**Kick-off: overhead-guided transfer line for upright game machines**

A game-machine assembler needs a line that carries machines upright past ten workers, who all stand on one aisle. We expect to build four lines a year.

**The machine.** It weighs 30 kg and is 520 mm wide and 810 mm high, on a frame 80 mm deep. Fittings reach 100 mm in front of the frame's middle and 85 mm behind it. The frame's lowest 20 mm and top 30 mm are bare.

**Work**
- One machine a minute, 4,000 hours a year, for ten years. Moving may take 20 s of each minute.
- Each worker has at least 1.1 m of aisle and must reach both faces of the machine. One machine waits ahead of each station.
- Workers push with up to 150 N.
- The machine's foot is 750 to 950 mm above the floor, and its middle at most 450 mm behind the line's front face.
- Machines arrive on a trolley, 300 mm above the floor, at one end. At the other, a hoist takes them straight up.

**Site**
- Space: 18 m long, 1.3 m deep and 3.0 m high over everything. No piece may be longer than 3.6 m on delivery. The line may weigh 2.6 t.
- The floor is up to 12 mm high or low. The hall is dry, at 10 to 35 °C.
- Trucks pass behind. Close the rear of the stations from 900 to 1,700 mm above the floor, but let people see through.
- Supply: 200 V three-phase at 32 A, and air at 5 bar.

**Safety.** A machine at rest stays held without power or air. A stop is within reach at every station. Guard distances follow ISO 13855.

**Cost.** €90,000 to build, tooling included. We are a special-machinery shop that welds and folds its own frames. Our longest fold is 3 m, and two fitters assemble each line.

# The design

## What a minute and a push ask for

The machine weighs 294 N and stands on a foot 80 deep. A push of 294 × 40 / 810 = 15 N at its top tips it, and workers push with 150 N. So the top must be held all the way past the workers. Only the bare edges can be gripped: 20 mm at the foot and 30 mm at the top.

Workers on one aisle need both faces, so each machine turns out and back at each station. That makes 60 × 4,000 × 10 = 2.4 million double turns.

## Choices that set the layout

| Question | Chosen | Alternative | Why it loses |
|---|---|---|---|
| Carrying | A short belt for each place | One long belt that slips under waiting machines | 20 machines at about 244 N each drag with 4.9 kN, and none can turn |
| Both faces | A turntable at each station | Workers on both sides | The rear is a truck lane |
| Holding the top | Guides hung from a gantry | Tall rails from below | They stand across the faces being worked on |
| Raising from the trolley | Air cylinder | Electric hoist | 736 N at 0.2 m/s is 147 W, so it needs a second, larger motor |
| Module | Two stations, 2.6 m | Three stations, 3.9 m | Too long for the 3 m fold and the 3.6 m delivery limit |

Stations stand 1,300 apart. Each has a waiting belt, a stopper and a turntable with its own belt. Belt tops are at 850, and the track's middle is 390 behind the front face.

## One conveyor, built 22 times

The cost aim decides this: one conveyor and one 60 W gearmotor serve everywhere. Ten more of these motors turn the tables.

The pulley is 30 across and the belt 2 thick, so 5.2 N m pulls 5.2 / 0.016 = 325 N. Slipping under a stopped machine should take about 244 N, if friction above and below the belt adds up to 0.83 of the weight. That is to be tested. At 100 rpm the belt runs at π × 32 × 100 = 10 m/min, and 1,300 mm take 7.8 s.

The side plates are 84 apart and stand 10 over the belt, so they guide the 80 mm foot below the machine's fittings. A sprung stopper pin stands 6.5 over the belt, and air lowers it.

## Turning between close neighbours

The turning conveyor's farthest corner is 312 from its axis, and the stopper's face is at 323. The 11 mm between them can trap a finger, for which ISO 13854 asks 25, so a round skirt must fill the sweep of each table's corners.

Machine and conveyor have about 1.0 kg m² of inertia. Reaching 75°/s in 0.3 s takes 1.0 × 1.31 / 0.3 = 4.4 N m. Gears of 18 and 72 teeth give 5.2 × 4 = 20.8 N m. Half a turn takes about 2.7 s.

Backlash of 0.4 mm at a radius of 72 would let the belt's end wander 1.7 mm. A sprung 10 mm pin in a 10.05 slot, 56 from the axis, cuts that to about 0.5 mm, with the pin's own play of 0.04 included. One degree beyond each end, a dowel meets a stop screw.

The table's leads rise through its hollow spindle from a hanging loop. From clamp to table they are about 1.05 m long, so ±91° twists them ±87°/m. The cable is rated for 360°/m.

## A top guide that turns too

Polyethylene strips 84 apart reach 22 down over the frame's top edge and stay 10 above the door. Over each turntable the guide hangs on one stem. An air vane actuator is vented while a machine is in the guide, so the guide follows the table. Air brings it back when empty.

A 150 N push at the strips bends the 20 mm stem with 150 × 0.107 = 16 N m, or 21 MPa, where C45 yields at about 300. A plain bush 30 long takes this load, so the actuator's shaft does not.

## Up from the trolley

The lift travels 550, from 300 to 850. Carriage and machine weigh about 75 kg, or 736 N. An 80 bore cylinder with a 25 rod pulls 4,536 mm² × 0.3 MPa = 1,361 N. Two 30 mm shafts guide the carriage, on bushings 250 apart.

A check valve and a rod lock hold it without air. The light curtain stands 660 from the carriage. ISO 13855 asks for 2,000 × 0.2 = 400 mm, if curtain, relay and lock together stop it within 0.2 s and the curtain resolves 14 mm.

## A gantry on rear posts

The aisle must stay open, so the gantry cantilevers from posts of 100 × 50 × 2.5 tube. With 60 kg on a middle arm, the post sees 589 × 0.585 = 345 N m, or 18 MPa, and the gantry sags about 1.4 mm. The strips' 10 mm of clearance absorbs that.

The five module frames should weigh about 1.2 t. Doubling their walls would roughly double that and break the 2.6 t limit.

## Pieces and processes at four lines a year

| Family | Material | Process | What it asks of the shape |
|---|---|---|---|
| Module and lift frames | Mild steel S235 | Sawn tube, drilled, welded, painted | Mostly square cuts, few sections |
| Pedestals, stopper bridges | Mild steel S235, 6 mm | Laser, fold, tap | One hat shape in two heights |
| Fascias, trunking, lower lift guards | Steel DC01, 1.2 and 2 mm | Laser; fascias and trunking folded | Under 3 m; touched edges broken |
| Conveyor sides, tables | Aluminium 6061-T6 | Laser, then mill or drill | Flat plate |
| Pulleys, spindles, gears | Steel C45 | Turned; gears hobbed | Seats for stock bearings |
| Guide channels; strips | Aluminium 5052-H32; HDPE | Folded; sawn | One hole pattern for all guides |
| Windows, lift panes | Acrylic, 5 and 8 mm | Laser | Room to expand |
| Gear covers, nip guards, gap fillers | PA12 | Powder printing | Thin walls, no draft |

A line takes 43 printed pieces. At some €5,000, a mould for the gear cover alone would add €57 to each of the first year's 88 covers.

Motors, bearings, belts, cylinders, sensors, controllers and guide shafts are bought.

## Power, air and stopping

Mains runs in the overhead tray, and each station has a 24 V supply on the gantry. Leads drop along the middle posts to a controller behind the fascia. Outlets sit in closed trunking under the track.

A stop cord runs behind the fascia past all stations. It cuts the drives and dumps the air. The lift's door lock and curtain stop only the lift.

## Building and servicing it

Conveyors, turntable drives and guides are built on the bench. The lift stands first, then the modules are levelled and spliced from it. A module frame weighs about 240 kg, so the two fitters need a crane or lift truck; their hours are still to be worked out. The turntable leads are clamped untwisted with the table at 90°.

To change a belt, the fitter takes out four screws and lifts off the whole conveyor, since their heads stand in the side plate's way. Then the tail roller is slackened, and the idle side plate is unscrewed and slides off.

## Check against the brief

| Target | Verdict |
|---|---|
| Moving, 20 s | Met: about 15 s with two turns, pins and transfer |
| Aisle each, 1.1 m; both faces; one waiting | Met: 1.3 m, turntable, own waiting belt |
| Foot 750 to 950; middle within 450 | Met: 850; 390 |
| Trolley at 300; hoist straight up | Met at the lift: belt at 300. Met at the hoist for a swing of up to 111 mm at the machine's foot, or 2.3° on 2 m of chain and 0.81 m of machine; the hoist's own swing to be measured. In a buffer's place the run-out would leave only about 11 mm to the gantry, so it stands 100 further out. The flat tops of the last two belts are then 159 apart, and a machine bridges them, as its leading edge is 260 ahead of its middle |
| 30 kg, 150 N push | At the stations, met by calculation at the stem; missed on the run-out, which has no top guide; belt friction to be tested |
| 18 × 1.3 × 3.0 m | Met: 15.79 × 1.15 × 2.66 m over all fittings |
| Pieces up to 3.6 m | Met: 3.29 m, the last module with its run-out arms |
| 2.6 t | 2.1 to 2.4 t estimated; to be weighed |
| Floor ±12 mm | Met: module feet allow 17 for a high floor and 30 for a low one, and the cabinet's bought feet must allow 12 either way |
| 10 to 35 °C | Met for the windows if fitted at 20 °C: 15 K × 0.058 mm/m K × 0.74 m = 0.64 mm at the corner screws, whose holes leave 0.75 |
| Rear closed, see-through | Met: windows from 800 to 1,805 |
| 32 A, 5 bar | Met: 4.4 kW of 11 kW; the lift uses 3 bar |
| Held without power or air | Met for waiting machines, turntables and lift: sprung stoppers and pins, rod lock. Along a turntable's belt, and backwards on the others, only the motor's drag holds a machine; to be tested with 150 N, and motor brakes added if it slips |
| Stop within reach | Met: cord past every station, 52 behind the front face and 830 up |
| ISO 13855 | 660 against 400 mm; stopping time to be measured |
| Ten years | Lead twist is a quarter of the rating; gears and leads to be tested, and makers to be asked for the lives of motors, belts and air units |
| €90,000 | Not costed, which must be done before release; served by one conveyor, one gearmotor and no dies or moulds |

Four more weak spots stay open and must be settled before release:
- A table that loses power in mid-turn is held only by its gearing until it reaches a slot. A push could then send its machine off the belt's end, so low fixed rails curved round the sweep, open only where the track passes, must stop its foot without trapping a finger or covering the stop cord.
- The end eyes release a turn only when the machine is within 8 mm of the middle. Outside that the line stands still, so the belt's stopping error must be measured, and its speed after the photo eye set to keep within 8.
- On the run-out, cheeks 95 high let a machine lean about 3° until the hoist has it. A 150 N push at its top would put about 1.3 kN on them, more than their 3 mm brackets bear, and the front cheek would press on the door, so a top guide must hold the machine there until it hangs from the hoist, and then swing clear.
- The windows are screens and would not stop a truck, so a truck rail must be fixed to the floor behind the line, within the 0.15 m that the line leaves of the site's depth. The buyer must first give the trucks' weight and speed, which set its section and its floor bolts.

The model doesn't have these changes yet: it still lacks the tables' skirts, the curved foot rails, the run-out's top guide and the truck rail.

design.py (build123d, millimetres) builds the pieces and their assembly, and ends with product, the parts list, where each made piece names the folder of its shop programs. Part 1 of 5:

FILE: design.py
"""Overhead-guided transfer line: game machines travel upright on short belts, and turn at each station.

x runs from the aisle face to the rear, y along the line, z up. Work flows toward -y.
"""
from collections import defaultdict, namedtuple
from math import acos, asin, atan2, cos, degrees, hypot, pi, radians, sin, tan

from build123d import *


# ---- Line
PITCH = 1300
MODULE = 2 * PITCH
MODULES = 5
FAR_END = 4 * MODULE
NEAR_END = FAR_END - MODULES * MODULE
DEPTH = 960
TRACK_X, TRACK_Z = 390, 850
TURN_Y, STOPPER_Y, BUFFER_Y, FIXED_GUIDE_Y = 350, 695, 1025, 1000  # within a station
EDGE_BREAK = 0.3  # chamfer on cut edges that a hand meets

# ---- Module frame
TUBE, TUBE_WALL = 50, 3
BEAM, BEAM_WALL = 100, 2.5
LIGHT, LIGHT_WALL = 40, 2
SILL_Z, RAIL_Z, BEAM_Z = 170, 610, 1855  # undersides
BED_Z, GANTRY_Z = RAIL_Z + 2 * TUBE, BEAM_Z + BEAM  # top faces
POST_X, BEAM_X, TIE_X = DEPTH - BEAM, 300, 520  # aisle-side faces
FRAME_YS = (TUBE / 2, PITCH, MODULE - TUBE / 2)
FOOT_YS = (75, PITCH, MODULE - 75)  # feet and uprights
BAY = PITCH - 1.5 * TUBE
BAY_YS = (TUBE, PITCH + TUBE / 2)
BEARER_X, BEARER_WALL = 115, 6  # each side of the track
FOOT_PLATE, FOOT_T, PLATE_T, PLATE_R, CAP_T = 120, 16, 12, 6, 3
SPLICE, SPLICE_ZS, RIVET_NUT = (45, 90, 4), (248, 1900), (9, 13)
WINDOW_Z, BEAD, BEAD_WALL, PANE_T, PANE_PLAY = 800, 25, 3, 5, 3
LINTEL, LINTEL_WALL = 150, 3
LINTEL_Z = GANTRY_Z - LINTEL
WINDOW_H = LINTEL_Z - WINDOW_Z
BEAD_X, BEAD_SCREW = DEPTH - PANE_T, 15
BEAD_FIXINGS, STILE_FIXINGS, PANE_FIXINGS = (250, BAY - 250), (200, WINDOW_H - 2 * BEAD - 200), (60, BAY / 2, BAY - 60)

# ---- Covers and services
FASCIA_T, FASCIA_LIP, FASCIA_FOOT, FASCIA_SCREW_X = 2, 30, 42, 32
STAY_T, STAY_FOOT, STAY_NOSE = 6, (85, 135), (166, 182)  # behind the fascia
FASCIA_FIXINGS, FASCIA_SLOT = (150, 950, MODULE - 950, MODULE - 300), 9  # the first hole locates it, the others are slots along the line
CORD_X, CORD_Z, CORD_SWITCH, CORD_ANCHOR = 52, 830, (40, 40, 85), (16, 70)  # the stop cord behind the fascia's lip
FITTING_Z, VALVE_Y, VALVE_LUGS, CONTROLLER_Y, CONTROLLER_LUGS = 773, 783, 102, 1255, 54
TRUNK_X, TRUNK_W, TRUNK_H, TRUNK_LIP, THIN_T = 110, 200, 142, 24, 1.2
TRUNK_L, TRUNK_YS = PITCH - TUBE / 2, (TUBE / 2, PITCH)
TRUNK_FIXINGS = (TUBE / 4, TRUNK_L - TUBE / 4)
TRUNK_CLIP_YS, TRUNK_CLIP_Z = (660, 1185), 540
LID_TUCK, LID_FIXINGS = 1.5, [(-14, 100), (-14, TRUNK_L / 2), (-14, TRUNK_L - 100), (TRUNK_W + 14, 590)]
KNOCK_OUT_Y, KNOCK_OUT_Z, TRUNK_CAP_Y = 1150, 545, 18
CLIP_ROOM, CLIP_REACH, CLIP_T = (12, 8), 13, 2  # lead clip
OUTLET_Y, OUTLET_Z, OUTLET = 490, 542, (30, 70)
TRAY_X, TRAY_Z, TRAY_W, TRAY_H, TRAY_SLOT, TRAY_SLOT_PITCH = 455, 2200, 200, 60, (36, 10), 60
DROP_X, DROP_Y, DROP_D = 400, 865, 30
AIR_X, AIR_D, AIR_Z, TEE_GAP = 710, 22, TRAY_Z + 20, 20
LAMP_X, TOP_Z, LAMP_LUGS, LAMP_ENTRY = 90, 2500, 1256, 20
LAMP_SLOT = 8.5  # in the fitting's far lug
RACEWAY_Z = TOP_Z - 2 * LIGHT
SWITCH_Y, SWITCH_LUGS = 92, 86
SUPPLY_Y, SUPPLY_W, SUPPLY_LUGS = 650, 70, TIE_X - BEAM_X  # within a bay
SIGN, SIGN_Y, SIGN_LUGS = (570, 195), 1785, 400
STOP_BOX_Y = MODULE + VALVE_Y
COUNTER, COUNTER_Y, COUNTER_LUGS = (110, 340, 70), 560, 356
SOCKET_Z, SOCKET_LUGS = 1300, 86
RISER_Z = (730, 1790)
FRAME_EARTH, TRUNK_EARTH, LIFT_EARTH_Z = (BEAM_X + TUBE / 2, 840, GANTRY_Z), (30, 600, THIN_T / 2 - TRUNK_H), 126
SHELF, SHELF_X, SHELF_Y = (280, 250, 12), -12, -238
CLEAT_X = SHELF[0] / 2 - 20
SHELF_FIXINGS = [(SHELF_X + SHELF[0] / 2 + CLEAT_X - TRACK_X, SHELF_Y + y - BUFFER_Y + PITCH) for y in (-50, 50)]  # on the table

# ---- Belt conveyor, about the middle of the belt's top
BELT_L, BELT_W, BELT_T, PULLEY_D, PULLEY_W = 600, 78, 2, 30, 80
PULLEY_Y, PULLEY_Z = (BELT_L - PULLEY_D) / 2 - BELT_T, -PULLEY_D / 2 - BELT_T
BED, BED_SCREW_Y = (84, 524, 15), 150
SIDE_T, SIDE_TOP, SIDE_BOTTOM, SIDE_END = 8, 10, -40, 297  # the sides stand over the belt and guide the work's foot
LEAD_IN_Y, LEAD_IN_DEPTH, LEAD_IN_ANGLE = SIDE_END + 1, 5.5, 30
INNER, OUTER = BED[0] / 2, BED[0] / 2 + SIDE_T
TAKE_UP, AXLE_SLOT, CROWN, CROWN_W = 8, 10.2, 0.4, 30
EAR_Y, EAR_Z = -222, -103
TABLE, TABLE_SCREW_Y = (340, 430, 6), 185
TABLE_Z = TRACK_Z + SIDE_BOTTOM - TABLE[2]
TABLE_FIXINGS = [(x, y) for x in (-60, 60) for y in (-16, 16)]
EYE_AT, EYE_LUGS = (-135, -180), 34
END_EYE, END_EYE_Y, END_EYE_Z = (5, 0.5, 30), 252, 4.5  # M5 x 0.5; both see the work only within 8 of the middle
LEAD_SLOT, LEAD_COVER = (176, 14), (138, 66, THIN_T)  # the leads leave the spindle under this cover
ACCESSORY_XS, ACCESSORY_YS = (-82, 103), (80, 160)  # the table's holes for lead clips and cheek brackets
SMALL_BEARING, LARGE_BEARING = (10, 12.9, 19, 5), (25, 32, 47, 12)  # 6800 and 6005: bore, inner ring, outside, width
DRIVE_BEARING = (10, 13.8, 22, 6)  # 6900, beside the timing pulley
SMALL_SEAT, DRIVE_SEAT, LARGE_SEAT, ROLLER_BORE = SMALL_BEARING[2] - 0.01, DRIVE_BEARING[2] - 0.01, LARGE_BEARING[2] + 0.01, 16  # M7 for bearings of C3 play, and H7
FIXED_SEAT, FLOATING_SEAT = (DRIVE_SEAT, DRIVE_BEARING[3]), (SMALL_BEARING[2] + 0.02, SMALL_BEARING[3] + 0.5)  # the idle plate slides off to change the belt
JOURNAL, SPINDLE_D = SMALL_BEARING[0] + 0.005, LARGE_BEARING[0] + 0.01  # k5
MOTOR, MOTOR_OFFSET, MOTOR_BOLTS, MOTOR_PILOT = (60, 80), 10, 49.5, 24  # frame 60 gearmotor, four M4 on a 70 circle
SHAFT_D, SHAFT_L = 10, 32
KEY_W, KEY_L, KEY_Z, KEY_FLOOR, KEYWAY_TOP = 3, 20, 19, 3.2, 6.4  # DIN 6885 A 3 x 3 x 20: its middle from the motor's face, its seats from the axis
Gear = namedtuple("Gear", "module teeth width hub_d hub_l")
TIMING_D, TIMING_FLANGE, TIMING_HUB, TIMING_W = 27.5, (32, 1), (24, 7), 17  # 5GT pulley of 18 teeth
TIMING_BELT, BELT_CENTRES, MOTOR_TAKE_UP = (15, 1.8), 45, 2  # 5GT belt 180 long: width and back
TURN_PINION, TURN_WHEEL = Gear(2, 18, 12, 24, 10), Gear(2, 72, 12, 0, 0)
BACKLASH = 0.1  # of the module, on each gear
TIMING_X, MOTOR_ANGLE = OUTER + 2, 22
JOURNAL_END = INNER + SHAFT_L
MOTOR_Y = -PULLEY_Y + BELT_CENTRES * sin(radians(MOTOR_ANGLE))
MOTOR_Z = PULLEY_Z - BELT_CENTRES * cos(radians(MOTOR_ANGLE))
COVER_Y, COVER_TOP, COVER_DEPTH, COVER_WALL, COVER_SEAT = -302, 2, 31, 1.5, 27.5
COVER_FIXINGS = [(-231, -16), (-266, -96)]

# ---- Turntable and stopper
HAT_T, HAT_TOP, HAT_FOOT = 6, 85, 140
DRIVE_Z = 772  # top of turn pedestal and stopper bridge
TURN_HAT, BUFFER_HAT, BRIDGE_HAT, HAT_EDGE = (-85, 150), (-100, 100), (-22, 22), 22
TURN_CENTRES = TURN_WHEEL.module * (TURN_PINION.teeth + TURN_WHEEL.teeth) / 2
HOUSING_D, HOUSING_L, HOUSING_BORE, HOUSING_FLANGE, HOUSING_PCD = 62, 56, 42, (94, 8), 79
SPINDLE_FLANGE, SPINDLE_SHOULDER, SPINDLE_PILOT, SPINDLE_BORE, SPINDLE_PCD = (58, 10), (31, 2), (30, 6), 16, 45
SPINDLE_THREAD, SPINDLE_RELIEF, SPINDLE_MOUTH = 11, (22.6, 3), 1.5
LOOP_X, LOOP_Y, LOOP_Z, LOOP_R = 590, 70, 305, 75  # the table's leads hang in a loop behind the trunking: its rear leg, lowest point and bends
CLAMP_BORE, CLAMP_W, CLAMP_REACH = 9, 9, 17  # the P-clip that grips the loop's fixed end under the rear bearer
CLAMP_Y, CLAMP_RISE = LOOP_Y + CLAMP_REACH, CLAMP_BORE / 2 + CLIP_T
SPINDLE_WAIST, SPACER, END_PLAY = 24.6, (25.2, 31, HOUSING_L - 2 * LARGE_BEARING[3]), 0.05
INDEX_R, INDEX_DS, INDEX_GAP = 56, (12, 16), 1  # the holes differ, so that homing tells 0 from 180 degrees
LOCK, LOCK_NOSE, LOCK_PIN, LOCK_STROKE = (32, 62), (16, 1.5, 24), 10, 12  # index cylinder: body, nose M16 x 1.5, pin
LOCK_SLOT = (LOCK_PIN + 1.5, LOCK_PIN + 0.05)  # radial, so that only the angle is located
STOP_R, STOP_PIN, STOP_PIN_ANGLE, OVERRUN = 58, (8, 30), 135, 1
NIP_GUARD, NIP_FOOT = (44, 49, 29), 3  # inside, outside, height
STOPPER, STOPPER_LUGS, STOPPER_PIN, STOPPER_PROUD, STOPPER_STROKE = (44, 63), 64, 20, 6.5, 9
FILLER, FILLER_Y, FILLER_GAP, FILLER_FLOOR, FILLER_FIXINGS = (82, 26, 12), 5, 3, 5, [(-16, 14), (16, 14)]

# ---- Top guides
GUIDE_L, GUIDE_Z, GUIDE_H, GUIDE_T, GUIDE_GAP = 605, 1715, 55, 2.5, 84
STRIP, STRIP_Z, STRIP_SCREW_Z = (10, 60), 1638, 1677
STRIP_FIXINGS = [80 * k for k in range(-3, 4)]
GUIDE_W = GUIDE_GAP + 2 * STRIP[0] + 2 * GUIDE_T
HANGER_Y, HANGER_DROP, BAR, BAR_X = 230, 50, (40, 8, 340), 255
BOLT_XS, GUIDE_SCREW_X = (275, 582), 25
HANGER_Z = BEAM_Z - HANGER_DROP - BAR[1]
SIGHT_Y, BRACKET_Z, BRACKET_T, BRACKET_YS, BRACKET_FIXINGS = 50, 1780, 2, (-105, 22), (-85, -15)
BOSS_D, BOSS_H, BOSS_Y = 25, 32, 225
SWIVEL_PLATE = (TIE_X + TUBE - BEAM_X, 510, 12)
SWIVEL_Z = BEAM_Z - BOSS_H - SWIVEL_PLATE[2]
VANE, VANE_SWITCHES, VANE_BOLTS, VANE_PILOT = (63, 65), (47, 30), (52, 3, 60), 25  # size 40 vane actuator
SLEEVE_BORE, SLEEVE, SLEEVE_FLANGE, SLEEVE_SPIGOT = 21, (30, 55), (64, 6), (VANE_PILOT - 0.02, 4)
STEM_BUSH = (20, 23, 30)  # takes side loads off the actuator's shaft
STEM_D, STEM_FLANGE, STEM_PCD, STEM_L = STEM_BUSH[0] - 0.06, (48, 8), 36, SWIVEL_Z - GUIDE_Z - 2
STEM_BORE, STEM_PIN, STEM_PIN_Z = SHAFT_D + 0.5, (4, 18), STEM_L - 9  # the bore clears the shaft as the stem tilts in its bush
DOG, DOG_R, DOG_FIXINGS = (12, 40, 45), 103, (-12, 12)
BUMPER, BUMPER_THREAD = (22, 28), 16
BUMPER_POST, POST_THREAD = (13, 45), 14  # hexagon spacer: across flats and length; M8 at both ends
BUMPER_X = -(BUMPER[0] + DOG[0]) / 2

# ---- Loading lift at the far end
LIFT_L, LIFT_GAP, LIFT_STROKE, LIFT_BASE_Z, LIFT_HEAD_Z = 730, 25, 550, 112, 1100
LIFT_MIDDLE, LIFT_END = FAR_END + LIFT_GAP + LIFT_L / 2, FAR_END + LIFT_GAP + LIFT_L
LIFT_Y = (LIFT_L - TUBE) / 2
LIFT_RAIL_ZS, GUARD_SCREW = (LIFT_BASE_Z + TUBE / 2, TRACK_Z - TUBE / 2, GANTRY_Z - TUBE / 2), (255, 12)
COLUMN_X, COLUMN_Y, COLUMN_D, COLUMN_PLATE, HEAD_SCREW_X = 700, 150, 30, 120, 40
HEAD_Y, HEAD_ARM_XS = LIFT_Y - TUBE, (590, DEPTH - 10)  # the head is lowered in between the top cross tubes
COLUMN_Z, COLUMN_SEAT = LIFT_BASE_Z + TUBE, 4
COLUMN_L = LIFT_HEAD_Z - COLUMN_Z + 2 * COLUMN_SEAT
BUSH, BUSH_FLANGE, BUSH_PCD = (45, 64), (74, 10), 60  # LMF30, 250 apart: 145 N m of tilt put 290 N on each, of 1570 N rated
YOKE, YOKE_Z, WEB_Y, WEB_T = (120, 400), 1010, 60, 20
DECK_SCREW_XS, YOKE_SCREW_XS, WEB_DOWEL = (-95, 35), (-32, 32), (6, 24)
COUPLING, COUPLING_BOSS, COUPLING_LUGS, ROD_THREAD, ROD_Z = (90, 50, 16), (40, 32), 66, 40, 44
STOPPER_ARM, ARM_X, ARM_SCREW_XS = (220, 44, 12), 345, (500, 550)
BLOCK_L, DECK_CLIPS = ARM_SCREW_XS[1] - ARM_SCREW_XS[0] + 30, [(750, -42), (540, -42)]
CYLINDER, CYLINDER_BOLTS, CYLINDER_BOSS, ROD_D = (95, 780), 72, 45, 25  # ISO 15552, bore 80
LIFT_STOP_Y, LIFT_VALVE_Y, MAST, LIFT_PANE_T = 95, -240, 30, 8
PANEL_Z, PANEL_LUGS, CHECK_Z, CHECK_THREAD, LIFT_CONTROLLER = 1650, 220, 120, (16, 10), (60, 640)
JAMB_XS, JAMB_SCREW, END_FIXINGS = (245, 605), 14, range(200, 1900, 280)
END_BAYS, END_PANE_ZS, END_PANE_EDGE = ((TUBE / 2, JAMB_XS[0]), (JAMB_XS[1], DEPTH - TUBE / 2)), (140, GANTRY_Z), 2
LIFT_DUCT_X, LIFT_DUCT_Z, APRON_TOP = 75, 580, TABLE_Z
LEAD_HOLES = [(130, 215, 40), (LIFT_DUCT_X, LIFT_DUCT_Z, 42), (LIFT_DUCT_X, 670, 30)]  # x, z, diameter
GATE_GAP, GATE_T, GATE_FLANGE = 3, 2.5, 25
GATE_X, GATE_W = sum(JAMB_XS) / 2, JAMB_XS[1] - JAMB_XS[0] - TUBE - 2 * GATE_GAP
HINGE_X, HINGE_OUT, HINGE_L, HINGE_T, HINGE_LUGS, HINGE_KNUCKLE, HINGE_PIN = JAMB_XS[1] - (TUBE + GATE_GAP) / 2, 6, 60, 4, 40, 11, 5
HINGE_ZS, HINGE_SCREWS = [z + HINGE_LUGS / 2 for z in END_FIXINGS[1::4]], (HINGE_X - JAMB_XS[1] + JAMB_SCREW, 22)
GATE_LOCK, GATE_LOCK_LUGS, GATE_LOCK_X = (22, 116, 30), 132, JAMB_XS[0] + JAMB_SCREW
GATE_LOCK_Z, HANDLE, HANDLE_X = END_FIXINGS[3] + GATE_LOCK_LUGS / 2, (16, 116, 44), 310

# ---- Guard along the first buffer
# Its curtain stands 660 from the carriage; ISO 13855 asks 400 for the 0.2 s in which the rod lock stops it.
TUNNEL_XS, TUNNEL_YS = (190, 630), (PITCH + 678, MODULE - TUBE / 2)  # the posts, within the first module
TUNNEL_PANE_YS, TUNNEL_PANE_ZS, TUNNEL_FIXINGS = (TUNNEL_YS[0] - LIGHT / 2, MODULE + 12), (664, 2000), range(880, 1850, 310)
TUNNEL_HOLE = (PITCH + 860, 740, 40)
CURTAIN_Z, CURTAIN_LUGS = 1330, 1000

# ---- Run-out at the near end
HOIST_ROOM = 100  # further out than a buffer's place, so that work on the hoist swings clear of the gantry
RUN_OUT_Y = BUFFER_Y - PITCH - HOIST_ROOM
RUN_OUT_L = BELT_L / 2 + 4 - RUN_OUT_Y
END_STOP, END_BUMPER_Z = (280, 270, 8), 900
CHEEK_XS, CHEEK_TOP, CHEEK_T, CHEEK_FOOT = (-43, 64), 95, 3, 45  # about the belt; they hold the work upright until it is lifted out

# ---- The work: a pachinko machine
GAME, GAME_BOARD, DOOR_T, DOOR_TOP = (80, 520, 810), 18, 22, 778
LEAN, LEAN_Y, PAYLOAD = 13, 835, 30

UP, DOWN, AISLE, REAR, NEAR, FAR = (0, 0, 1), (0, 0, -1), (-1, 0, 0), (1, 0, 0), (0, -1, 0), (0, 1, 0)
ON, UNDER = (Align.CENTER, Align.CENTER, Align.MIN), (Align.CENTER, Align.CENTER, Align.MAX)
COARSE = {4: 0.7, 5: 0.8, 6: 1, 8: 1.25, 10: 1.5, 16: 2}
CLEAR = {4: 4.5, 5: 5.5, 6: 6.6, 8: 9, 10: 11}
CAP_HEADS = {4: (7, 4), 5: (8.5, 5), 6: (10, 6), 8: (13, 8), 10: (16, 10)}

# A length of stock from 0 along its axis: w lies along the next axis, h along the one after.
Stock = namedtuple("Stock", "axis kind w h wall length start end", defaults=(None, None))
Bore = namedtuple("Bore", "at way d depth pitch blind reamed", defaults=(None, False, False))
# A folded sheet: the corners (x, z) of its middle line, run along y.
Fold = namedtuple("Fold", "line t r ys")
SECTION_PLANES = {"X": Plane.YZ, "Y": Plane.ZX, "Z": Plane.XY}


def both(span, middle=0):
    return (middle - span / 2, middle + span / 2)


def ring(pcd, count, start=0):
    return [(pcd / 2 * cos(radians(start + 360 * k / count)), pcd / 2 * sin(radians(start + 360 * k / count))) for k in range(count)]


def tapped(d, points, way, depth, blind=False, pitch=None):
    return [Bore(p, way, d, depth, pitch or COARSE[d], blind) for p in points]


def drilled(d, points, way, depth):
    return [Bore(p, way, d, depth) for p in points]


def reamed(d, points, way, depth, blind=False):
    return [Bore(p, way, d, depth, None, blind, True) for p in points]


def stations(*ys):
    return [s + y for s in (0, PITCH) for y in ys]


def square_tube(axis, length):
    return Stock(axis, "box", TUBE, TUBE, TUBE_WALL, length)


def mitred_tube(axis, length):
    return Stock(axis, "box", LIGHT, LIGHT, LIGHT_WALL, length, end=(45, 0) if axis == "Z" else (0, 45))


def hat(top_z, ys):
    low, high, side = HAT_T / 2, top_z - BED_Z - HAT_T / 2, HAT_TOP - HAT_T / 2
    return Fold([(-HAT_FOOT, low), (-side, low), (-side, high), (side, high), (side, low), (HAT_FOOT, low)], HAT_T, HAT_T, ys)


MOTOR_HOLES = [(a, b) for a in both(MOTOR_BOLTS, MOTOR_OFFSET) for b in both(MOTOR_BOLTS)]
SIDE_FIXINGS = [(x, y) for x in both(INNER + OUTER) for y in both(2 * TABLE_SCREW_Y)]
TRUNK_SCREW_XS = both(TRUNK_W + TRUNK_LIP + 4, TRUNK_X + TRUNK_W / 2)
CLIP_X = AIR_X + 24
BEAM_XS = (BEAM_X + TUBE / 2, TIE_X + TUBE / 2)
BUSH_HOLES = [(x, y + c) for c in (-COLUMN_Y, COLUMN_Y) for x, y in ring(BUSH_PCD, 4, 45)]
STOP_SWEEP = OVERRUN + 2 * degrees(asin((STOP_PIN[0] + CAP_HEADS[8][0]) / 4 / STOP_R))
STOP_PIN_AT, *STOP_SCREWS = [ring(2 * STOP_R, 1, STOP_PIN_ANGLE + a)[0] for a in (0, STOP_SWEEP, -180 - STOP_SWEEP)]
WEB_DOWELS = [(0, y) for y in (-WEB_Y, WEB_Y)]
LIFT_STOPPER_Y = STOPPER_Y - BUFFER_Y

STOCK = {
    "sill": square_tube("Y", MODULE),
    "rail": square_tube("Y", MODULE),
    "bearer": Stock("Y", "box", TUBE, TUBE, BEARER_WALL, MODULE),
    "leg": square_tube("Z", RAIL_Z - SILL_Z - TUBE),
    "lower_cross": square_tube("X", POST_X - 2 * TUBE),
    "upper_cross": square_tube("X", POST_X - 2 * TUBE),
    "post": Stock("Z", "box", BEAM, TUBE, BEAM_WALL, GANTRY_Z - CAP_T - SILL_Z),
    "arm": Stock("X", "box", TUBE, BEAM, BEAM_WALL, POST_X - BEAM_X - TUBE),
    "gantry_beam": Stock("Y", "box", BEAM, TUBE, BEAM_WALL, MODULE),
    "gantry_tie": Stock("Y", "box", BEAM, TUBE, BEAM_WALL, BAY),
    "window_rail": Stock("Y", "box", BEAM, TUBE, BEAM_WALL, BAY),
    "lintel": Stock("Y", "box", LINTEL, TUBE, LINTEL_WALL, BAY),
    "upright": mitred_tube("Z", TOP_Z - LIGHT / 2 - GANTRY_Z),
    "lamp_arm": mitred_tube("X", BEAM_XS[0]),
    "tray_arm": mitred_tube("X", DEPTH - LIGHT - BEAM_XS[0] - 5),
    "tray_leg": mitred_tube("Z", TRAY_Z - LIGHT / 2 - GANTRY_Z),
    "raceway": Stock("Y", "box", LIGHT, LIGHT, LIGHT_WALL, MODULE),
    "foot_plate": Stock("Y", "rect", FOOT_T, TUBE, 0, FOOT_PLATE),
    "hanger_stub": square_tube("Z", HANGER_DROP),
    "hanger_plate": Stock("X", "rect", TUBE + 10, BAR[1], 0, BAR[2]),
    "boss": Stock("Z", "round", BOSS_D, BOSS_D, 0, BOSS_H),
    "window_bead": Stock("Z", "angle", BEAD, BEAD, BEAD_WALL, BAY),
    "window_stile": Stock("Z", "angle", BEAD, BEAD, BEAD_WALL, WINDOW_H - 2 * BEAD),
    "air_pipe": Stock("Y", "tube", AIR_D, AIR_D, 2, MODULE - TEE_GAP),
    "belt_bed": Stock("Y", "rect", BED[2], BED[0], 0, BED[1]),
    "carrier_bar": Stock("X", "rect", BAR[0], BAR[1], 0, BAR[2]),
    "guide_strip": Stock("Y", "rect", STRIP[1], STRIP[0], 0, GUIDE_L - STRIP[0], (0, -45), (0, 45)),
    "swivel_dog": Stock("Z", "rect", DOG[0], DOG[1], 0, DOG[2]),
    "shelf_cleat": Stock("Y", "rect", -SIDE_BOTTOM, 30, 0, SHELF[1] - 40),
    "lift_post": square_tube("Z", GANTRY_Z - LIFT_BASE_Z),
    "lift_rail": square_tube("Y", LIFT_L - 2 * TUBE),
    "lift_cross": square_tube("X", DEPTH - 2 * TUBE),
    "lift_arm": square_tube("X", HEAD_ARM_XS[1] - HEAD_ARM_XS[0]),
    "lift_foot_plate": Stock("Y", "rect", FOOT_T, TUBE, 0, TUBE),
    "lift_mast": Stock("Z", "rect", MAST, MAST, 0, GUIDE_Z - TABLE_Z),
    "lift_jamb": square_tube("Z", LIFT_RAIL_ZS[2] - LIFT_RAIL_ZS[0] - TUBE),
    "lift_duct": square_tube("Y", LIFT_L),
    "stopper_arm": Stock("X", "rect", *STOPPER_ARM[1:], 0, STOPPER_ARM[0]),
    "stopper_block": Stock("X", "rect", STOPPER_ARM[1], TABLE_Z - PLATE_T - DRIVE_Z, 0, BLOCK_L),
    "tunnel_post": Stock("Z", "box", LIGHT, LIGHT, LIGHT_WALL, BEAM_Z - RAIL_Z - TUBE),
    "tunnel_sill": Stock("X", "box", LIGHT, LIGHT, LIGHT_WALL, TUNNEL_XS[1] - TUNNEL_XS[0] + LIGHT),
    "outfeed_bearer": Stock("Y", "box", TUBE, TUBE, BEARER_WALL, RUN_OUT_L),
}

# Holes that are drilled or tapped, in each piece's own coordinates. Thin tube walls hold 2.8 turns or more, and only locate, or bear covers and fittings.
H = TUBE / 2
BORES = defaultdict(list, {
    "sill": drilled(18, [(0, y, -H) for y in FOOT_YS], UP, TUBE_WALL),
    "rail": tapped(5, [(FASCIA_SCREW_X - H, y, H) for y in FASCIA_FIXINGS], DOWN, TUBE_WALL),
    "bearer": tapped(6, [(0, y, H) for y in stations(TURN_Y + TURN_HAT[0] + HAT_EDGE, TURN_Y + TURN_HAT[1] - HAT_EDGE, STOPPER_Y,
                                                     BUFFER_Y + BUFFER_HAT[0] + HAT_EDGE, BUFFER_Y + BUFFER_HAT[1] - HAT_EDGE)], DOWN, BEARER_WALL)
    + tapped(4, [(0, y, -H) for y in stations(TURN_Y + CLAMP_Y)], UP, BEARER_WALL),
    "leg": drilled(RIVET_NUT[0], [(-H, 0, SPLICE_ZS[0] - SILL_Z - TUBE)], REAR, TUBE_WALL),
    "upper_cross": tapped(5, [(x - TUBE, y, -H) for x in TRUNK_SCREW_XS for y in both(H)], UP, TUBE_WALL),
    "post": drilled(RIVET_NUT[0], [(BEAM / 2, 0, z - SILL_Z) for z in SPLICE_ZS], AISLE, BEAM_WALL)
    + [b for s in (-1, 1) for b in tapped(4, [(BEAM / 2 - PANE_T - BEAD_SCREW, s * H, WINDOW_Z + BEAD + z - SILL_Z) for z in STILE_FIXINGS], (0, -s, 0), BEAM_WALL)]
    + tapped(4, [(-15, -H, z - SILL_Z) for z in both(SOCKET_LUGS, SOCKET_Z)], FAR, BEAM_WALL),
    "gantry_beam": tapped(4, [(-H, y, 0) for y in [*stations(*both(SWITCH_LUGS, SWITCH_Y)), *both(COUNTER_LUGS, COUNTER_Y)]], REAR, BEAM_WALL)
    + tapped(4, [(H, y, -H) for y in stations(*(FIXED_GUIDE_Y + SIGHT_Y + f for f in BRACKET_FIXINGS))], AISLE, BEAM_WALL)
    + tapped(4, [(0, y + SUPPLY_Y, BEAM / 2) for y in BAY_YS], DOWN, BEAM_WALL),
    "gantry_tie": tapped(4, [(0, SUPPLY_Y, BEAM / 2)], DOWN, BEAM_WALL),
    "window_rail": tapped(4, [(H - PANE_T - BEAD_SCREW, y, BEAM / 2) for y in BEAD_FIXINGS], DOWN, BEAM_WALL),
    "lintel": tapped(4, [(H - PANE_T - BEAD_SCREW, y, -LINTEL / 2) for y in BEAD_FIXINGS], UP, LINTEL_WALL),
    "tray_arm": tapped(4, [(x - BEAM_XS[0] - LIGHT / 2, 0, LIGHT / 2) for x in (TRAY_X, CLIP_X)], DOWN, LIGHT_WALL),
    "raceway": tapped(4, [(0, y, -LIGHT / 2) for y in stations(*both(LAMP_LUGS, PITCH / 2))], UP, LIGHT_WALL)
    + drilled(LAMP_ENTRY, [(0, y, -LIGHT / 2) for y in stations(PITCH / 2)], UP, LIGHT_WALL)
    + tapped(4, [(0, y, LIGHT / 2) for y in both(SIGN_LUGS, SIGN_Y)], DOWN, LIGHT_WALL),
    "foot_plate": tapped(16, [(0, FOOT_YS[0], -FOOT_T / 2)], UP, FOOT_T),
    "hanger_plate": tapped(8, [(x - BAR_X, 0, -BAR[1] / 2) for x in BOLT_XS], UP, BAR[1]),
    "boss": tapped(8, [(0, 0, 0)], UP, 16, blind=True),
    "window_bead": drilled(CLEAR[4], [(BEAD_SCREW, 0, z) for z in BEAD_FIXINGS], FAR, BEAD_WALL)
    + tapped(4, [(0, BEAD_SCREW, z) for z in PANE_FIXINGS], REAR, BEAD_WALL),
    "window_stile": drilled(CLEAR[4], [(BEAD_SCREW, 0, z) for z in STILE_FIXINGS], FAR, BEAD_WALL),
    "belt_bed": [b for s in (-1, 1) for b in tapped(5, [(s * INNER, y, -2) for y in both(2 * BED_SCREW_Y, BED[1] / 2)], (-s, 0, 0), 12, blind=True)],
    "carrier_bar": drilled(CLEAR[8], [(x - BAR_X, 0, BAR[1] / 2) for x in BOLT_XS], DOWN, BAR[1])
    + tapped(5, [(x - BAR_X, 0, BAR[1] / 2) for x in both(2 * GUIDE_SCREW_X, TRACK_X)], DOWN, BAR[1]),
    "guide_strip": drilled(2.7, [(STRIP[0] / 2, (GUIDE_L - STRIP[0]) / 2 + y, STRIP_SCREW_Z - STRIP_Z - STRIP[1] / 2) for y in STRIP_FIXINGS], AISLE, STRIP[0]),
    "swivel_dog": tapped(5, [(0, y, 0) for y in DOG_FIXINGS], UP, 12, blind=True),
    "swivel_stem": tapped(5, [(x, y, 0) for x, y in ring(STEM_PCD, 3, 90)], UP, STEM_FLANGE[1])
    + reamed(STEM_PIN[0], [(STEM_D / 2, 0, STEM_PIN_Z)], AISLE, STEM_D),
    "swivel_plate": tapped(8, [(BUMPER_X, y, SWIVEL_PLATE[2]) for y in (-DOG_R, DOG_R)], DOWN, SWIVEL_PLATE[2])
    + tapped(4, [(90, y, SWIVEL_PLATE[2]) for y in both(VALVE_LUGS)], DOWN, SWIVEL_PLATE[2])
    + reamed(VANE_PILOT, [(0, 0, SWIVEL_PLATE[2])], DOWN, SWIVEL_PLATE[2])
    + drilled(CLEAR[5], [(x, y, SWIVEL_PLATE[2]) for x, y in ring(*VANE_BOLTS)], DOWN, SWIVEL_PLATE[2])
    + drilled(CLEAR[8], [(x - TRACK_X, y, SWIVEL_PLATE[2]) for x in BEAM_XS for y in (-BOSS_Y, BOSS_Y)], DOWN, SWIVEL_PLATE[2]),
    "idle_plate": tapped(4, [(y, SIDE_BOTTOM, SIDE_T / 2) for y in (-TABLE_SCREW_Y, TABLE_SCREW_Y)], FAR, 12, blind=True)
    + drilled(CLEAR[4], [(SIDE_END, PULLEY_Z, SIDE_T / 2)], AISLE, 7),
    "table": tapped(4, [(EYE_AT[0], y, TABLE[2]) for y in both(EYE_LUGS, EYE_AT[1])], DOWN, TABLE[2])
    + tapped(4, [(x, s * y, TABLE[2]) for x in ACCESSORY_XS for y in ACCESSORY_YS for s in (-1, 1)], DOWN, TABLE[2])
    + drilled(CLEAR[4], [(x, y, TABLE[2]) for x, y in SHELF_FIXINGS + SIDE_FIXINGS], DOWN, TABLE[2]),
    "shelf_cleat": drilled(3, [(0, y + BUFFER_Y - PITCH - SHELF_Y + SHELF[1] / 2 - 20, SIDE_BOTTOM / 2) for _, y in SHELF_FIXINGS], UP, -SIDE_BOTTOM),
    "turn_pedestal": tapped(5, [(x, y, DRIVE_Z - BED_Z) for x, y in ring(HOUSING_PCD, 3, 90)], DOWN, HAT_T)
    + tapped(8, [(x, y, DRIVE_Z - BED_Z) for x, y in STOP_SCREWS], DOWN, HAT_T)
    + tapped(LOCK_NOSE[0], [(-INDEX_R, 0, DRIVE_Z - BED_Z)], DOWN, HAT_T, pitch=LOCK_NOSE[1])
    + tapped(12, [(0, -INDEX_R, DRIVE_Z - BED_Z)], DOWN, HAT_T, pitch=1),
    "buffer_pedestal": tapped(5, [(x, y, TABLE_Z - BED_Z) for x, y in TABLE_FIXINGS], DOWN, HAT_T),
    "stopper_bridge": tapped(6, [(x, 0, DRIVE_Z - BED_Z) for x in both(STOPPER_LUGS)], DOWN, HAT_T),
    "bearing_housing": drilled(CLEAR[5], [(x, y, 0) for x, y in ring(HOUSING_PCD, 3, 90)], DOWN, HOUSING_FLANGE[1]),
    "spindle": tapped(5, [(x, y, SPINDLE_SHOULDER[1] + SPINDLE_FLANGE[1]) for x, y in ring(SPINDLE_PCD, 3, 90)], DOWN, SPINDLE_FLANGE[1]),
    "turn_wheel": drilled(CLEAR[5], [(x, y, TURN_WHEEL.width) for x, y in ring(SPINDLE_PCD, 3, 90)], DOWN, TURN_WHEEL.width)
    + reamed(STOP_PIN[0], [(*STOP_PIN_AT, TURN_WHEEL.width)], DOWN, TURN_WHEEL.width)
    + tapped(5, [(x, y, TURN_WHEEL.width) for x, y in TABLE_FIXINGS], DOWN, TURN_WHEEL.width)
    + [Bore((0, y, TURN_WHEEL.width), DOWN, d, TURN_WHEEL.width) for y, d in zip((-INDEX_R, INDEX_R), INDEX_DS)],
    "turn_pinion": tapped(4, [(TURN_PINION.hub_d / 2, 0, TURN_PINION.width + TURN_PINION.hub_l / 2)], AISLE, TURN_PINION.hub_d / 2 - 4),
    "tail_axle": tapped(4, [(SHAFT_D / 2, 0, z) for z in both(INNER + OUTER)], AISLE, SHAFT_D),
    "stem_sleeve": drilled(CLEAR[5], [(x, y, 0) for x, y in ring(*VANE_BOLTS)], DOWN, SLEEVE_FLANGE[1])
    + drilled(6, [(SLEEVE[0] / 2, 0, GUIDE_Z + STEM_PIN_Z - SWIVEL_Z)], AISLE, SLEEVE[0]),
    "lift_post": drilled(RIVET_NUT[0], [(-H, 0, z - LIFT_BASE_Z) for z in SPLICE_ZS], REAR, TUBE_WALL)
    + tapped(4, [(-H, 0, z - LIFT_BASE_Z) for z in both(PANEL_LUGS, PANEL_Z)], REAR, TUBE_WALL)
    + [b for s in (-1, 1) for b in tapped(4, [(JAMB_SCREW, s * H, z - LIFT_BASE_Z) for z in END_FIXINGS[::2]], (0, -s, 0), TUBE_WALL)],
    "lift_jamb": tapped(4, [(x, H, z - LIFT_BASE_Z - TUBE) for x, more in ((-JAMB_SCREW, [z + HINGE_LUGS / 2 for z in HINGE_ZS]), (JAMB_SCREW, [GATE_LOCK_Z + GATE_LOCK_LUGS / 2]))
                            for z in (*END_FIXINGS, *more)], NEAR, TUBE_WALL),
    "tunnel_post": tapped(4, [(-LIGHT / 2, 0, z - RAIL_Z - TUBE) for z in TUNNEL_FIXINGS], REAR, LIGHT_WALL)
    + tapped(4, [(LIGHT / 2, 0, z - RAIL_Z - TUBE) for z in both(CURTAIN_LUGS, CURTAIN_Z)], AISLE, LIGHT_WALL),
    "outfeed_bearer": tapped(6, [(0, RUN_OUT_L + RUN_OUT_Y + y, H) for y in (BUFFER_HAT[0] + HAT_EDGE, BUFFER_HAT[1] - HAT_EDGE)], DOWN, BEARER_WALL),
    "end_stop": tapped(8, [(0, END_BUMPER_Z - BED_Z + TUBE, END_STOP[2])], DOWN, END_STOP[2]),
    "stopper_arm": tapped(6, [(x - ARM_X, 0, STOPPER_ARM[2] / 2) for x in both(STOPPER_LUGS, TRACK_X)], DOWN, STOPPER_ARM[2])
    + drilled(CLEAR[8], [(x - ARM_X, 0, STOPPER_ARM[2] / 2) for x in ARM_SCREW_XS], DOWN, STOPPER_ARM[2]),
    "stopper_block": drilled(CLEAR[8], [(x, 0, STOCK["stopper_block"].h / 2) for x in both(ARM_SCREW_XS[1] - ARM_SCREW_XS[0], BLOCK_L / 2)], DOWN, STOCK["stopper_block"].h),
    "carriage_web": [b for xs, y, way in ((DECK_SCREW_XS, 0, FAR), (YOKE_SCREW_XS, YOKE_Z - TABLE_Z, NEAR))
                     for b in tapped(8, [(x, y, WEB_T / 2) for x in xs], way, 18, blind=True) + reamed(WEB_DOWEL[0], [(0, y, WEB_T / 2)], way, 14, blind=True)],
    "lift_rail": tapped(4, [(-H, y, z) for y in both(2 * GUARD_SCREW[0], LIFT_Y - H) for z in both(2 * GUARD_SCREW[1])], REAR, TUBE_WALL),
    "lift_arm": tapped(6, [(x, 0, H) for x in both(2 * HEAD_SCREW_X, COLUMN_X - HEAD_ARM_XS[0])], DOWN, TUBE_WALL),
    "lift_foot_plate": tapped(16, [(0, H, -FOOT_T / 2)], UP, FOOT_T),
    "lift_mast": tapped(8, [(0, 0, 0)], UP, 20, blind=True) + tapped(8, [(0, 0, GUIDE_Z - TABLE_Z)], DOWN, 20, blind=True),
    "lift_base": tapped(8, [(0, y, PLATE_T) for y in (-LIFT_STOP_Y, LIFT_STOP_Y)], DOWN, PLATE_T)
    + drilled(CLEAR[10], [(0, y, PLATE_T) for y in (-COLUMN_Y, COLUMN_Y)], DOWN, PLATE_T),
    "carriage_yoke": tapped(6, [(x, y, PLATE_T) for x, y in BUSH_HOLES], DOWN, PLATE_T),
})
BORES["drive_plate"] = BORES["idle_plate"] + tapped(4, [(y, z, SIDE_T) for y, z in COVER_FIXINGS], DOWN, SIDE_T)
BORES["idle_plate"] += tapped(END_EYE[0], [(y, END_EYE_Z, SIDE_T) for y in both(2 * END_EYE_Y)], DOWN, SIDE_T, pitch=END_EYE[1])
for side in ("drive_plate", "idle_plate"):
    BORES[side] = BORES[side] + drilled(CLEAR[5], [(y, -BELT_T - BED[2] / 2 - 2, SIDE_T) for y in (-BED_SCREW_Y, BED_SCREW_Y)], DOWN, SIDE_T)
BORES["lift_head"] = BORES["lift_base"] + drilled(CLEAR[10], [(x, y, PLATE_T) for x in both(CYLINDER_BOLTS) for y in both(CYLINDER_BOLTS)], DOWN, PLATE_T) \
    + drilled(7.5, [(x, y, PLATE_T) for x in (-HEAD_SCREW_X, HEAD_SCREW_X) for y in (-HEAD_Y, HEAD_Y)], DOWN, PLATE_T) \
    + tapped(4, [(x, y, PLATE_T) for x in both(VALVE_LUGS) for y in both(2 * LIFT_VALVE_Y)], DOWN, PLATE_T)
BORES["carriage_deck"] = BORES["carriage_yoke"] + tapped(5, [(TRACK_X - COLUMN_X + x, y, PLATE_T) for x, y in TABLE_FIXINGS], DOWN, PLATE_T) \
    + drilled(CLEAR[8], [(BOLT_XS[1] - COLUMN_X, y, PLATE_T) for y in (-HANGER_Y, HANGER_Y)], DOWN, PLATE_T) \
    + drilled(CLEAR[8], [(x, y, PLATE_T) for x in DECK_SCREW_XS for y in (-WEB_Y, WEB_Y)], DOWN, PLATE_T) \
    + tapped(8, [(x - COLUMN_X, LIFT_STOPPER_Y, PLATE_T) for x in ARM_SCREW_XS], DOWN, PLATE_T) \
    + tapped(4, [(x - COLUMN_X, y, 0) for x, y in DECK_CLIPS], UP, PLATE_T)
BORES["carriage_yoke"] += drilled(CLEAR[8], [(x, y, PLATE_T) for x in YOKE_SCREW_XS for y in (-WEB_Y, WEB_Y)], DOWN, PLATE_T) \
    + drilled(CLEAR[10], [(x, 0, PLATE_T) for x in both(COUPLING_LUGS)], DOWN, PLATE_T)

FASCIA_H = TRACK_Z - RAIL_Z - TUBE
FOLDS = {
    "fascia": Fold([(FASCIA_FOOT, FASCIA_T / 2), (FASCIA_T / 2, FASCIA_T / 2), (FASCIA_T / 2, FASCIA_H - FASCIA_T / 2), (FASCIA_LIP, FASCIA_H - FASCIA_T / 2)],
                   FASCIA_T, 4, (1, MODULE - 1)),
    "trunking": Fold([(-TRUNK_LIP, -THIN_T / 2), (THIN_T / 2, -THIN_T / 2), (THIN_T / 2, -TRUNK_H), (TRUNK_W - THIN_T / 2, -TRUNK_H),
                      (TRUNK_W - THIN_T / 2, -THIN_T / 2), (TRUNK_W + TRUNK_LIP, -THIN_T / 2)], THIN_T, 3, (1, TRUNK_L - 1)),
    "cable_tray": Fold([(-TRAY_W / 2, TRAY_H), (-TRAY_W / 2, THIN_T / 2), (TRAY_W / 2, THIN_T / 2), (TRAY_W / 2, TRAY_H)], THIN_T, 1.5, (1, MODULE - 1)),
    "guide_channel": Fold([(s * (GUIDE_W - GUIDE_T) / 2, z) for s, z in ((-1, -GUIDE_H), (-1, -GUIDE_T / 2), (1, -GUIDE_T / 2), (1, -GUIDE_H))],
                          GUIDE_T, 3, both(GUIDE_L)),
    "sensor_bracket": Fold([(BRACKET_T / 2, BEAM_Z - BRACKET_Z + 40), (BRACKET_T / 2, BRACKET_T / 2), (TRACK_X - BEAM_X - TUBE + 20, BRACKET_T / 2)], BRACKET_T, 2, BRACKET_YS),
    "sign": Fold([(15, 1), (-28, 1), (-28, SIGN[1])], 2, 3, both(SIGN[0])),
    "lift_door": Fold([(s * (GATE_W - GATE_T) / 2, z) for s, z in ((-1, -GATE_FLANGE), (-1, -GATE_T / 2), (1, -GATE_T / 2), (1, -GATE_FLANGE))],
                      GATE_T, 3, (LIFT_BASE_Z + TUBE + GATE_GAP, GANTRY_Z - TUBE - GATE_GAP)),
    "cheek_bracket": Fold([(CHEEK_T / 2, CHEEK_TOP - SIDE_BOTTOM), (CHEEK_T / 2, CHEEK_T / 2), (CHEEK_FOOT, CHEEK_T / 2)], CHEEK_T, 4, both(180)),
    "turn_pedestal": hat(DRIVE_Z, TURN_HAT),
    "buffer_pedestal": hat(TABLE_Z, BUFFER_HAT),
    "stopper_bridge": hat(DRIVE_Z, BRIDGE_HAT),
}


# ---- Features that many pieces share
def facing(point, way, x_dir=None):
    return Location(Plane(point, x_dir=x_dir, z_dir=way))


def first_drill(b):
    """Diameter of the drill that goes before tap or reamer, and its depth in a blind hole."""
    return (b.d - b.pitch, b.depth + 3 * b.pitch) if b.pitch else (b.d - 0.2 * b.reamed, b.depth + 0.5)


def drill(bores):
    """Holes in the open part. A blind thread runs on as its tap drill for three pitches, and a blind reamed hole for 0.5, to the drill's point."""
    for b in bores:
        with Locations(facing(b.at, b.way)):
            Cylinder(b.d / 2, b.depth, align=ON, mode=Mode.SUBTRACT)
            if b.blind:
                core, depth = first_drill(b)
                Cylinder(core / 2, depth, align=ON, mode=Mode.SUBTRACT)
                with Locations((0, 0, depth)):
                    Cone(core / 2, 0, core * 0.3, align=ON, mode=Mode.SUBTRACT)


def block(xs, ys, zs, mode=Mode.ADD):
    with Locations((xs[0], ys[0], zs[0])):
        Box(xs[1] - xs[0], ys[1] - ys[0], zs[1] - zs[0], align=Align.MIN, mode=mode)


def peg(point, way, d, length, mode=Mode.ADD):
    with Locations(facing(point, way)):
        Cylinder(d / 2, length, align=ON, mode=mode)


def slots(points, length, d, depth):
    """Screw slots along y in the open part, from z = 0."""
    with BuildSketch() as outline, Locations(points):
        SlotOverall(length, d, 90)
    extrude(outline.sketch, depth, mode=Mode.SUBTRACT)


def sawn(name):
    s = STOCK[name]
    plane = SECTION_PLANES[s.axis]
    with BuildPart() as p:
        with BuildSketch(plane.offset(-s.w if s.start else 0)):
            if s.kind == "box":
                RectangleRounded(s.w, s.h, 2 * s.wall)
                RectangleRounded(s.w - 2 * s.wall, s.h - 2 * s.wall, s.wall, mode=Mode.SUBTRACT)
            elif s.kind == "angle":
                Rectangle(s.w, s.wall, align=Align.MIN)
                Rectangle(s.wall, s.h, align=Align.MIN)
            elif s.kind == "rect":
                Rectangle(s.w, s.h)
            else:
                Circle(s.w / 2)
                if s.wall:
                    Circle(s.w / 2 - s.wall, mode=Mode.SUBTRACT)
        extrude(amount=s.length + s.w * (bool(s.start) + bool(s.end)))
        for angles, at, keep in ((s.start, 0, Keep.TOP), (s.end, s.length, Keep.BOTTOM)):
            if angles:
                normal = plane.z_dir - plane.x_dir * tan(radians(angles[0])) - plane.y_dir * tan(radians(angles[1]))
                split(bisect_by=Plane(plane.z_dir * at, z_dir=normal), keep=keep)
        drill(BORES[name])
    return p.part


def break_edges(*sides):
    """Chamfers the outline of the open part's underside (0) or top face (-1)."""
    levels = faces().filter_by(Plane.XY).sort_by(Axis.Z)
    chamfer([e for side in sides for e in levels[side].outer_wire().edges()], EDGE_BREAK)


def fold(name, broken=False):
    """Adds a folded sheet, with its bend radii and its tapped holes, to the open part. broken: its outline is chamfered on both sides."""
    f = FOLDS[name]
    line = [Vector(*p) for p in f.line]
    ways = [(b - a).normalized() for a, b in zip(line, line[1:])]
    lefts = [Vector(-w.Y, w.X) * (f.t / 2) for w in ways]
    shifts = [lefts[0], *(a + b for a, b in zip(lefts, lefts[1:])), lefts[-1]]
    left, right = [p + s for p, s in zip(line, shifts)], [p - s for p, s in zip(line, shifts)]
    with BuildSketch(Plane.XZ.offset(-f.ys[0])) as section:
        Polygon(*right, *left[::-1], align=None)
        for k in range(1, len(line) - 1):
            inner, outer = (left[k], right[k]) if ways[k - 1].cross(ways[k]).Z > 0 else (right[k], left[k])
            fillet(section.vertices().sort_by_distance(inner)[0], f.r)
            fillet(section.vertices().sort_by_distance(outer)[0], f.r + f.t)
    extrude(section.sketch, f.ys[1] - f.ys[0], dir=FAR)
    if broken:
        cut_faces = faces().filter_by(lambda face: min(e.length for e in face.edges()) < f.t + EDGE_BREAK)
        chamfer(cut_faces.edges().filter_by(lambda e: e.length > f.t + EDGE_BREAK), EDGE_BREAK)
    drill(BORES[name])


def spin(outline):
    """Adds a solid of revolution about z, from its outline of (diameter, z), to the open part."""
    with BuildSketch(Plane.XZ) as half:
        Polygon(*[(d / 2, z) for d, z in outline], align=None)
    revolve(half.sketch, Axis.Z)

def teeth(g):
    """Involute teeth of 20 degrees, the first on +x."""
    pitch = g.module * g.teeth / 2
    base, root, tip = pitch * cos(radians(20)), pitch - 1.25 * g.module, pitch + g.module
    involute = lambda r: tan(acos(base / r)) - acos(base / r)
    half = lambda r: (pi / 2 - BACKLASH) / g.teeth + involute(pitch) - involute(max(r, base))
    polar = lambda r, a: (r * cos(a), r * sin(a))
    radii = [max(base, root) + (tip - max(base, root)) * k / 3 for k in range(4)]
    with BuildSketch() as s:
        with BuildLine():
            for k in range(g.teeth):
                a, b = 2 * pi * k / g.teeth, 2 * pi * (k + 1) / g.teeth
                for side in (-1, 1):
                    Spline(*[polar(r, a + side * half(r)) for r in radii])
                    if base > root:
                        Line(polar(root, a + side * half(root)), polar(base, a + side * half(root)))
                Line(polar(tip, a - half(tip)), polar(tip, a + half(tip)))
                Line(polar(root, a + half(root)), polar(root, b - half(root)))
        make_face()
    return s.sketch


# ---- Sawn pieces
def make_sill():
    return sawn("sill")


def make_rail():
    return sawn("rail")


def make_bearer():
    return sawn("bearer")


def make_leg():
    return sawn("leg")


def make_lower_cross():
    return sawn("lower_cross")


def make_upper_cross():
    return sawn("upper_cross")


def make_post():
    with BuildPart() as p:
        add(sawn("post"))
        chamfer(p.edges().group_by(Axis.Z)[0], EDGE_BREAK)
    return p.part


def make_arm():
    return sawn("arm")


def make_gantry_beam():
    return sawn("gantry_beam")


def make_gantry_tie():
    return sawn("gantry_tie")


def make_window_rail():
    return sawn("window_rail")


def make_lintel():
    return sawn("lintel")


def make_upright():
    return sawn("upright")


def make_lamp_arm():
    return sawn("lamp_arm")


def make_tray_arm():
    return sawn("tray_arm")


def make_tray_leg():
    return sawn("tray_leg")


def make_raceway():
    return sawn("raceway")


def make_foot_plate():
    return sawn("foot_plate")


def make_hanger_stub():
    return sawn("hanger_stub")


def make_hanger_plate():
    with BuildPart() as p:
        add(sawn("hanger_plate"))
        chamfer(p.edges().filter_by(Axis.Y), EDGE_BREAK)
    return p.part


def make_boss():
    return sawn("boss")


def make_window_bead():
    return sawn("window_bead")


def make_window_stile():
    return sawn("window_stile")


def make_air_pipe():
    return sawn("air_pipe")


def make_belt_bed():
    return sawn("belt_bed")


def make_carrier_bar():
    return sawn("carrier_bar")


def make_guide_strip():
    return sawn("guide_strip")


def make_swivel_dog():
    return sawn("swivel_dog")


def make_shelf_cleat():
    return sawn("shelf_cleat")


def make_lift_post():
    return sawn("lift_post")


def make_lift_rail():
    return sawn("lift_rail")


def make_lift_cross():
    return sawn("lift_cross")


def make_lift_arm():
    return sawn("lift_arm")


def make_lift_foot_plate():
    return sawn("lift_foot_plate")


def make_lift_mast():
    return sawn("lift_mast")


def make_lift_jamb():
    return sawn("lift_jamb")


def make_lift_duct():
    return sawn("lift_duct")


def make_stopper_arm():
    return sawn("stopper_arm")


def make_stopper_block():
    return sawn("stopper_block")


def make_tunnel_post():
    return sawn("tunnel_post")


def make_tunnel_sill():
    return sawn("tunnel_sill")


def make_outfeed_bearer():
    return sawn("outfeed_bearer")


# ---- Sheet and plate
def make_post_cap():
    with BuildPart() as p:
        with BuildSketch():
            RectangleRounded(BEAM, TUBE, 2 * BEAM_WALL)
        extrude(amount=CAP_T)
    return p.part


def splice_plate(gap):
    return panel(SPLICE[0], SPLICE[1] + gap, SPLICE[2], [(0, y) for y in both(TUBE + gap)], CLEAR[6])


def make_splice_plate():
    return splice_plate(0)


def make_long_splice_plate():
    return splice_plate(LIFT_GAP)


def make_lead_cover():
    return panel(*LEAD_COVER, TABLE_FIXINGS, CLEAR[5])


def make_fascia():
    with BuildPart() as p:
        fold("fascia", broken=True)
        drill(drilled(CLEAR[5], [(FASCIA_SCREW_X, FASCIA_FIXINGS[0], 0)], UP, FASCIA_T))
        slots([(FASCIA_SCREW_X, y) for y in FASCIA_FIXINGS[1:]], FASCIA_SLOT, CLEAR[5], FASCIA_T)
        fittings = stations(*both(VALVE_LUGS, VALVE_Y), *both(CONTROLLER_LUGS, CONTROLLER_Y))
        drill(drilled(CLEAR[4], [(0, y, FITTING_Z - RAIL_Z - TUBE) for y in fittings], REAR, FASCIA_T))
    return p.part


def make_fascia_stay():
    (front, back), (low, high) = STAY_FOOT, STAY_NOSE
    with BuildPart() as p:
        with BuildSketch():
            Polygon((front, 0), (back, 0), (back, 50), (TUBE + 10, high), (FASCIA_T, high), (FASCIA_T, low), (FASCIA_FOOT, low), (front, 80), align=None)
            with Locations((CORD_X, CORD_Z - RAIL_Z - TUBE)):
                Circle(CLEAR[8] / 2, mode=Mode.SUBTRACT)
        extrude(amount=STAY_T)
    return p.part


def make_end_stop():
    wide, high, thick = END_STOP
    half = [(wide / 2, 0), (wide / 2, TUBE + 10), (OUTER, high - 110), (OUTER, high)]
    with BuildPart() as p:
        with BuildSketch() as outline:
            Polygon(*half, *[(-x, y) for x, y in half[::-1]], align=None)
            fillet(outline.vertices(), 8)
        extrude(amount=thick)
        drill(BORES["end_stop"])
    return p.part


def make_trunking():
    with BuildPart() as p:
        fold("trunking", broken=True)
        drill(drilled(CLEAR[6], [(x - TRUNK_X, y, 0) for x in TRUNK_SCREW_XS for y in TRUNK_FIXINGS], DOWN, THIN_T))
        block((0, THIN_T), both(OUTLET[1], OUTLET_Y), both(OUTLET[0], OUTLET_Z - RAIL_Z), Mode.SUBTRACT)
        drill(drilled(2.7, [(x, y, 0) for x, y in LID_FIXINGS], DOWN, THIN_T))
        drill(drilled(CLEAR[4], [(0, y, TRUNK_CLIP_Z - RAIL_Z) for y in TRUNK_CLIP_YS], REAR, THIN_T))
        drill(drilled(DROP_D, [(TRUNK_W, KNOCK_OUT_Y, KNOCK_OUT_Z - RAIL_Z)], AISLE, THIN_T))
    return p.part


def make_trunking_lid():
    """Its ends tuck under the round corners of the cross tubes."""
    with BuildPart() as p:
        with BuildSketch():
            with Locations((TRUNK_W / 2, TRUNK_L / 2)):
                RectangleRounded(TRUNK_W + 2 * TRUNK_LIP, BAY + 2 * LID_TUCK, 3)
            with Locations(LID_FIXINGS):
                Circle(2, mode=Mode.SUBTRACT)
        extrude(amount=THIN_T)
        break_edges(-1)
    return p.part


def make_trunking_cap():
    with BuildPart() as p:
        with BuildSketch() as outline:
            Rectangle(TRUNK_W - 2 * THIN_T, TRUNK_H - THIN_T / 2, align=(Align.CENTER, Align.MAX))
            fillet(outline.vertices().group_by(Axis.Y)[0], FOLDS["trunking"].r + 0.5)
            with Locations((0, KNOCK_OUT_Z - RAIL_Z)):
                Circle(DROP_D / 2, mode=Mode.SUBTRACT)
        extrude(amount=THIN_T)
    return p.part


def make_cable_tray():
    with BuildPart() as p:
        fold("cable_tray")
        with BuildSketch(Plane.YZ):
            with Locations((PITCH, TRAY_H / 2 + 2)), GridLocations(TRAY_SLOT_PITCH, 24, MODULE // TRAY_SLOT_PITCH, 2):
                SlotOverall(*TRAY_SLOT)
        extrude(amount=TRAY_W, both=True, mode=Mode.SUBTRACT)
        drill(drilled(CLEAR[4], [(0, y, 0) for y in FOOT_YS], UP, THIN_T))
        drill(drilled(DROP_D, [(DROP_X - TRAY_X, DROP_Y, 0)], UP, THIN_T))
    return p.part


def make_guide_channel():
    """One pattern of holes serves the fixed, the swivelling and the lift guides."""
    with BuildPart() as p:
        fold("guide_channel")
        screws = [(x, y) for x in both(2 * GUIDE_SCREW_X) for y in both(2 * HANGER_Y)] + ring(STEM_PCD, 3, 90) + [(0, DOG_R + y) for y in DOG_FIXINGS]
        drill(drilled(CLEAR[5], [(x, y, 0) for x, y in screws], DOWN, GUIDE_T))
        drill(drilled(16, [(0, SIGHT_Y, 0)], DOWN, GUIDE_T))
        drill(drilled(4, [(-GUIDE_W / 2, y, STRIP_SCREW_Z - GUIDE_Z) for y in STRIP_FIXINGS], REAR, GUIDE_W))
    return p.part


def make_sensor_bracket():
    with BuildPart() as p:
        fold("sensor_bracket")
        drill(drilled(CLEAR[4], [(0, y, BEAM_Z + H - BRACKET_Z) for y in BRACKET_FIXINGS], REAR, BRACKET_T))
        drill(drilled(12.5, [(TRACK_X - BEAM_X - TUBE, 0, 0)], UP, BRACKET_T))
    return p.part


def make_sign():
    with BuildPart() as p:
        fold("sign", broken=True)
        drill(drilled(CLEAR[4], [(0, y, 0) for y in both(SIGN_LUGS)], UP, FOLDS["sign"].t))
    return p.part


def hat_feet(ys):
    return sorted({(x, y) for x in (-BEARER_X, BEARER_X) for y in (ys[0] + HAT_EDGE, ys[1] - HAT_EDGE)})


def make_turn_pedestal():
    top = DRIVE_Z - BED_Z
    with BuildPart() as p:
        fold("turn_pedestal")
        drill(drilled(7, [(x, y, 0) for x, y in hat_feet(TURN_HAT)], UP, HAT_T))
        drill(drilled(HOUSING_D + 0.3, [(0, 0, top)], DOWN, HAT_T))
        drill(drilled(MOTOR_PILOT + 0.3, [(0, TURN_CENTRES, top)], DOWN, HAT_T))
        drill(drilled(CLEAR[4], [(b, TURN_CENTRES + a, top) for a, b in MOTOR_HOLES], DOWN, HAT_T))
    return p.part


def make_buffer_pedestal():
    with BuildPart() as p:
        fold("buffer_pedestal")
        drill(drilled(7, [(x, y, 0) for x, y in hat_feet(BUFFER_HAT)], UP, HAT_T))
    return p.part


def make_stopper_bridge():
    with BuildPart() as p:
        fold("stopper_bridge")
        drill(drilled(7, [(x, y, 0) for x, y in hat_feet(BRIDGE_HAT)], UP, HAT_T))
    return p.part
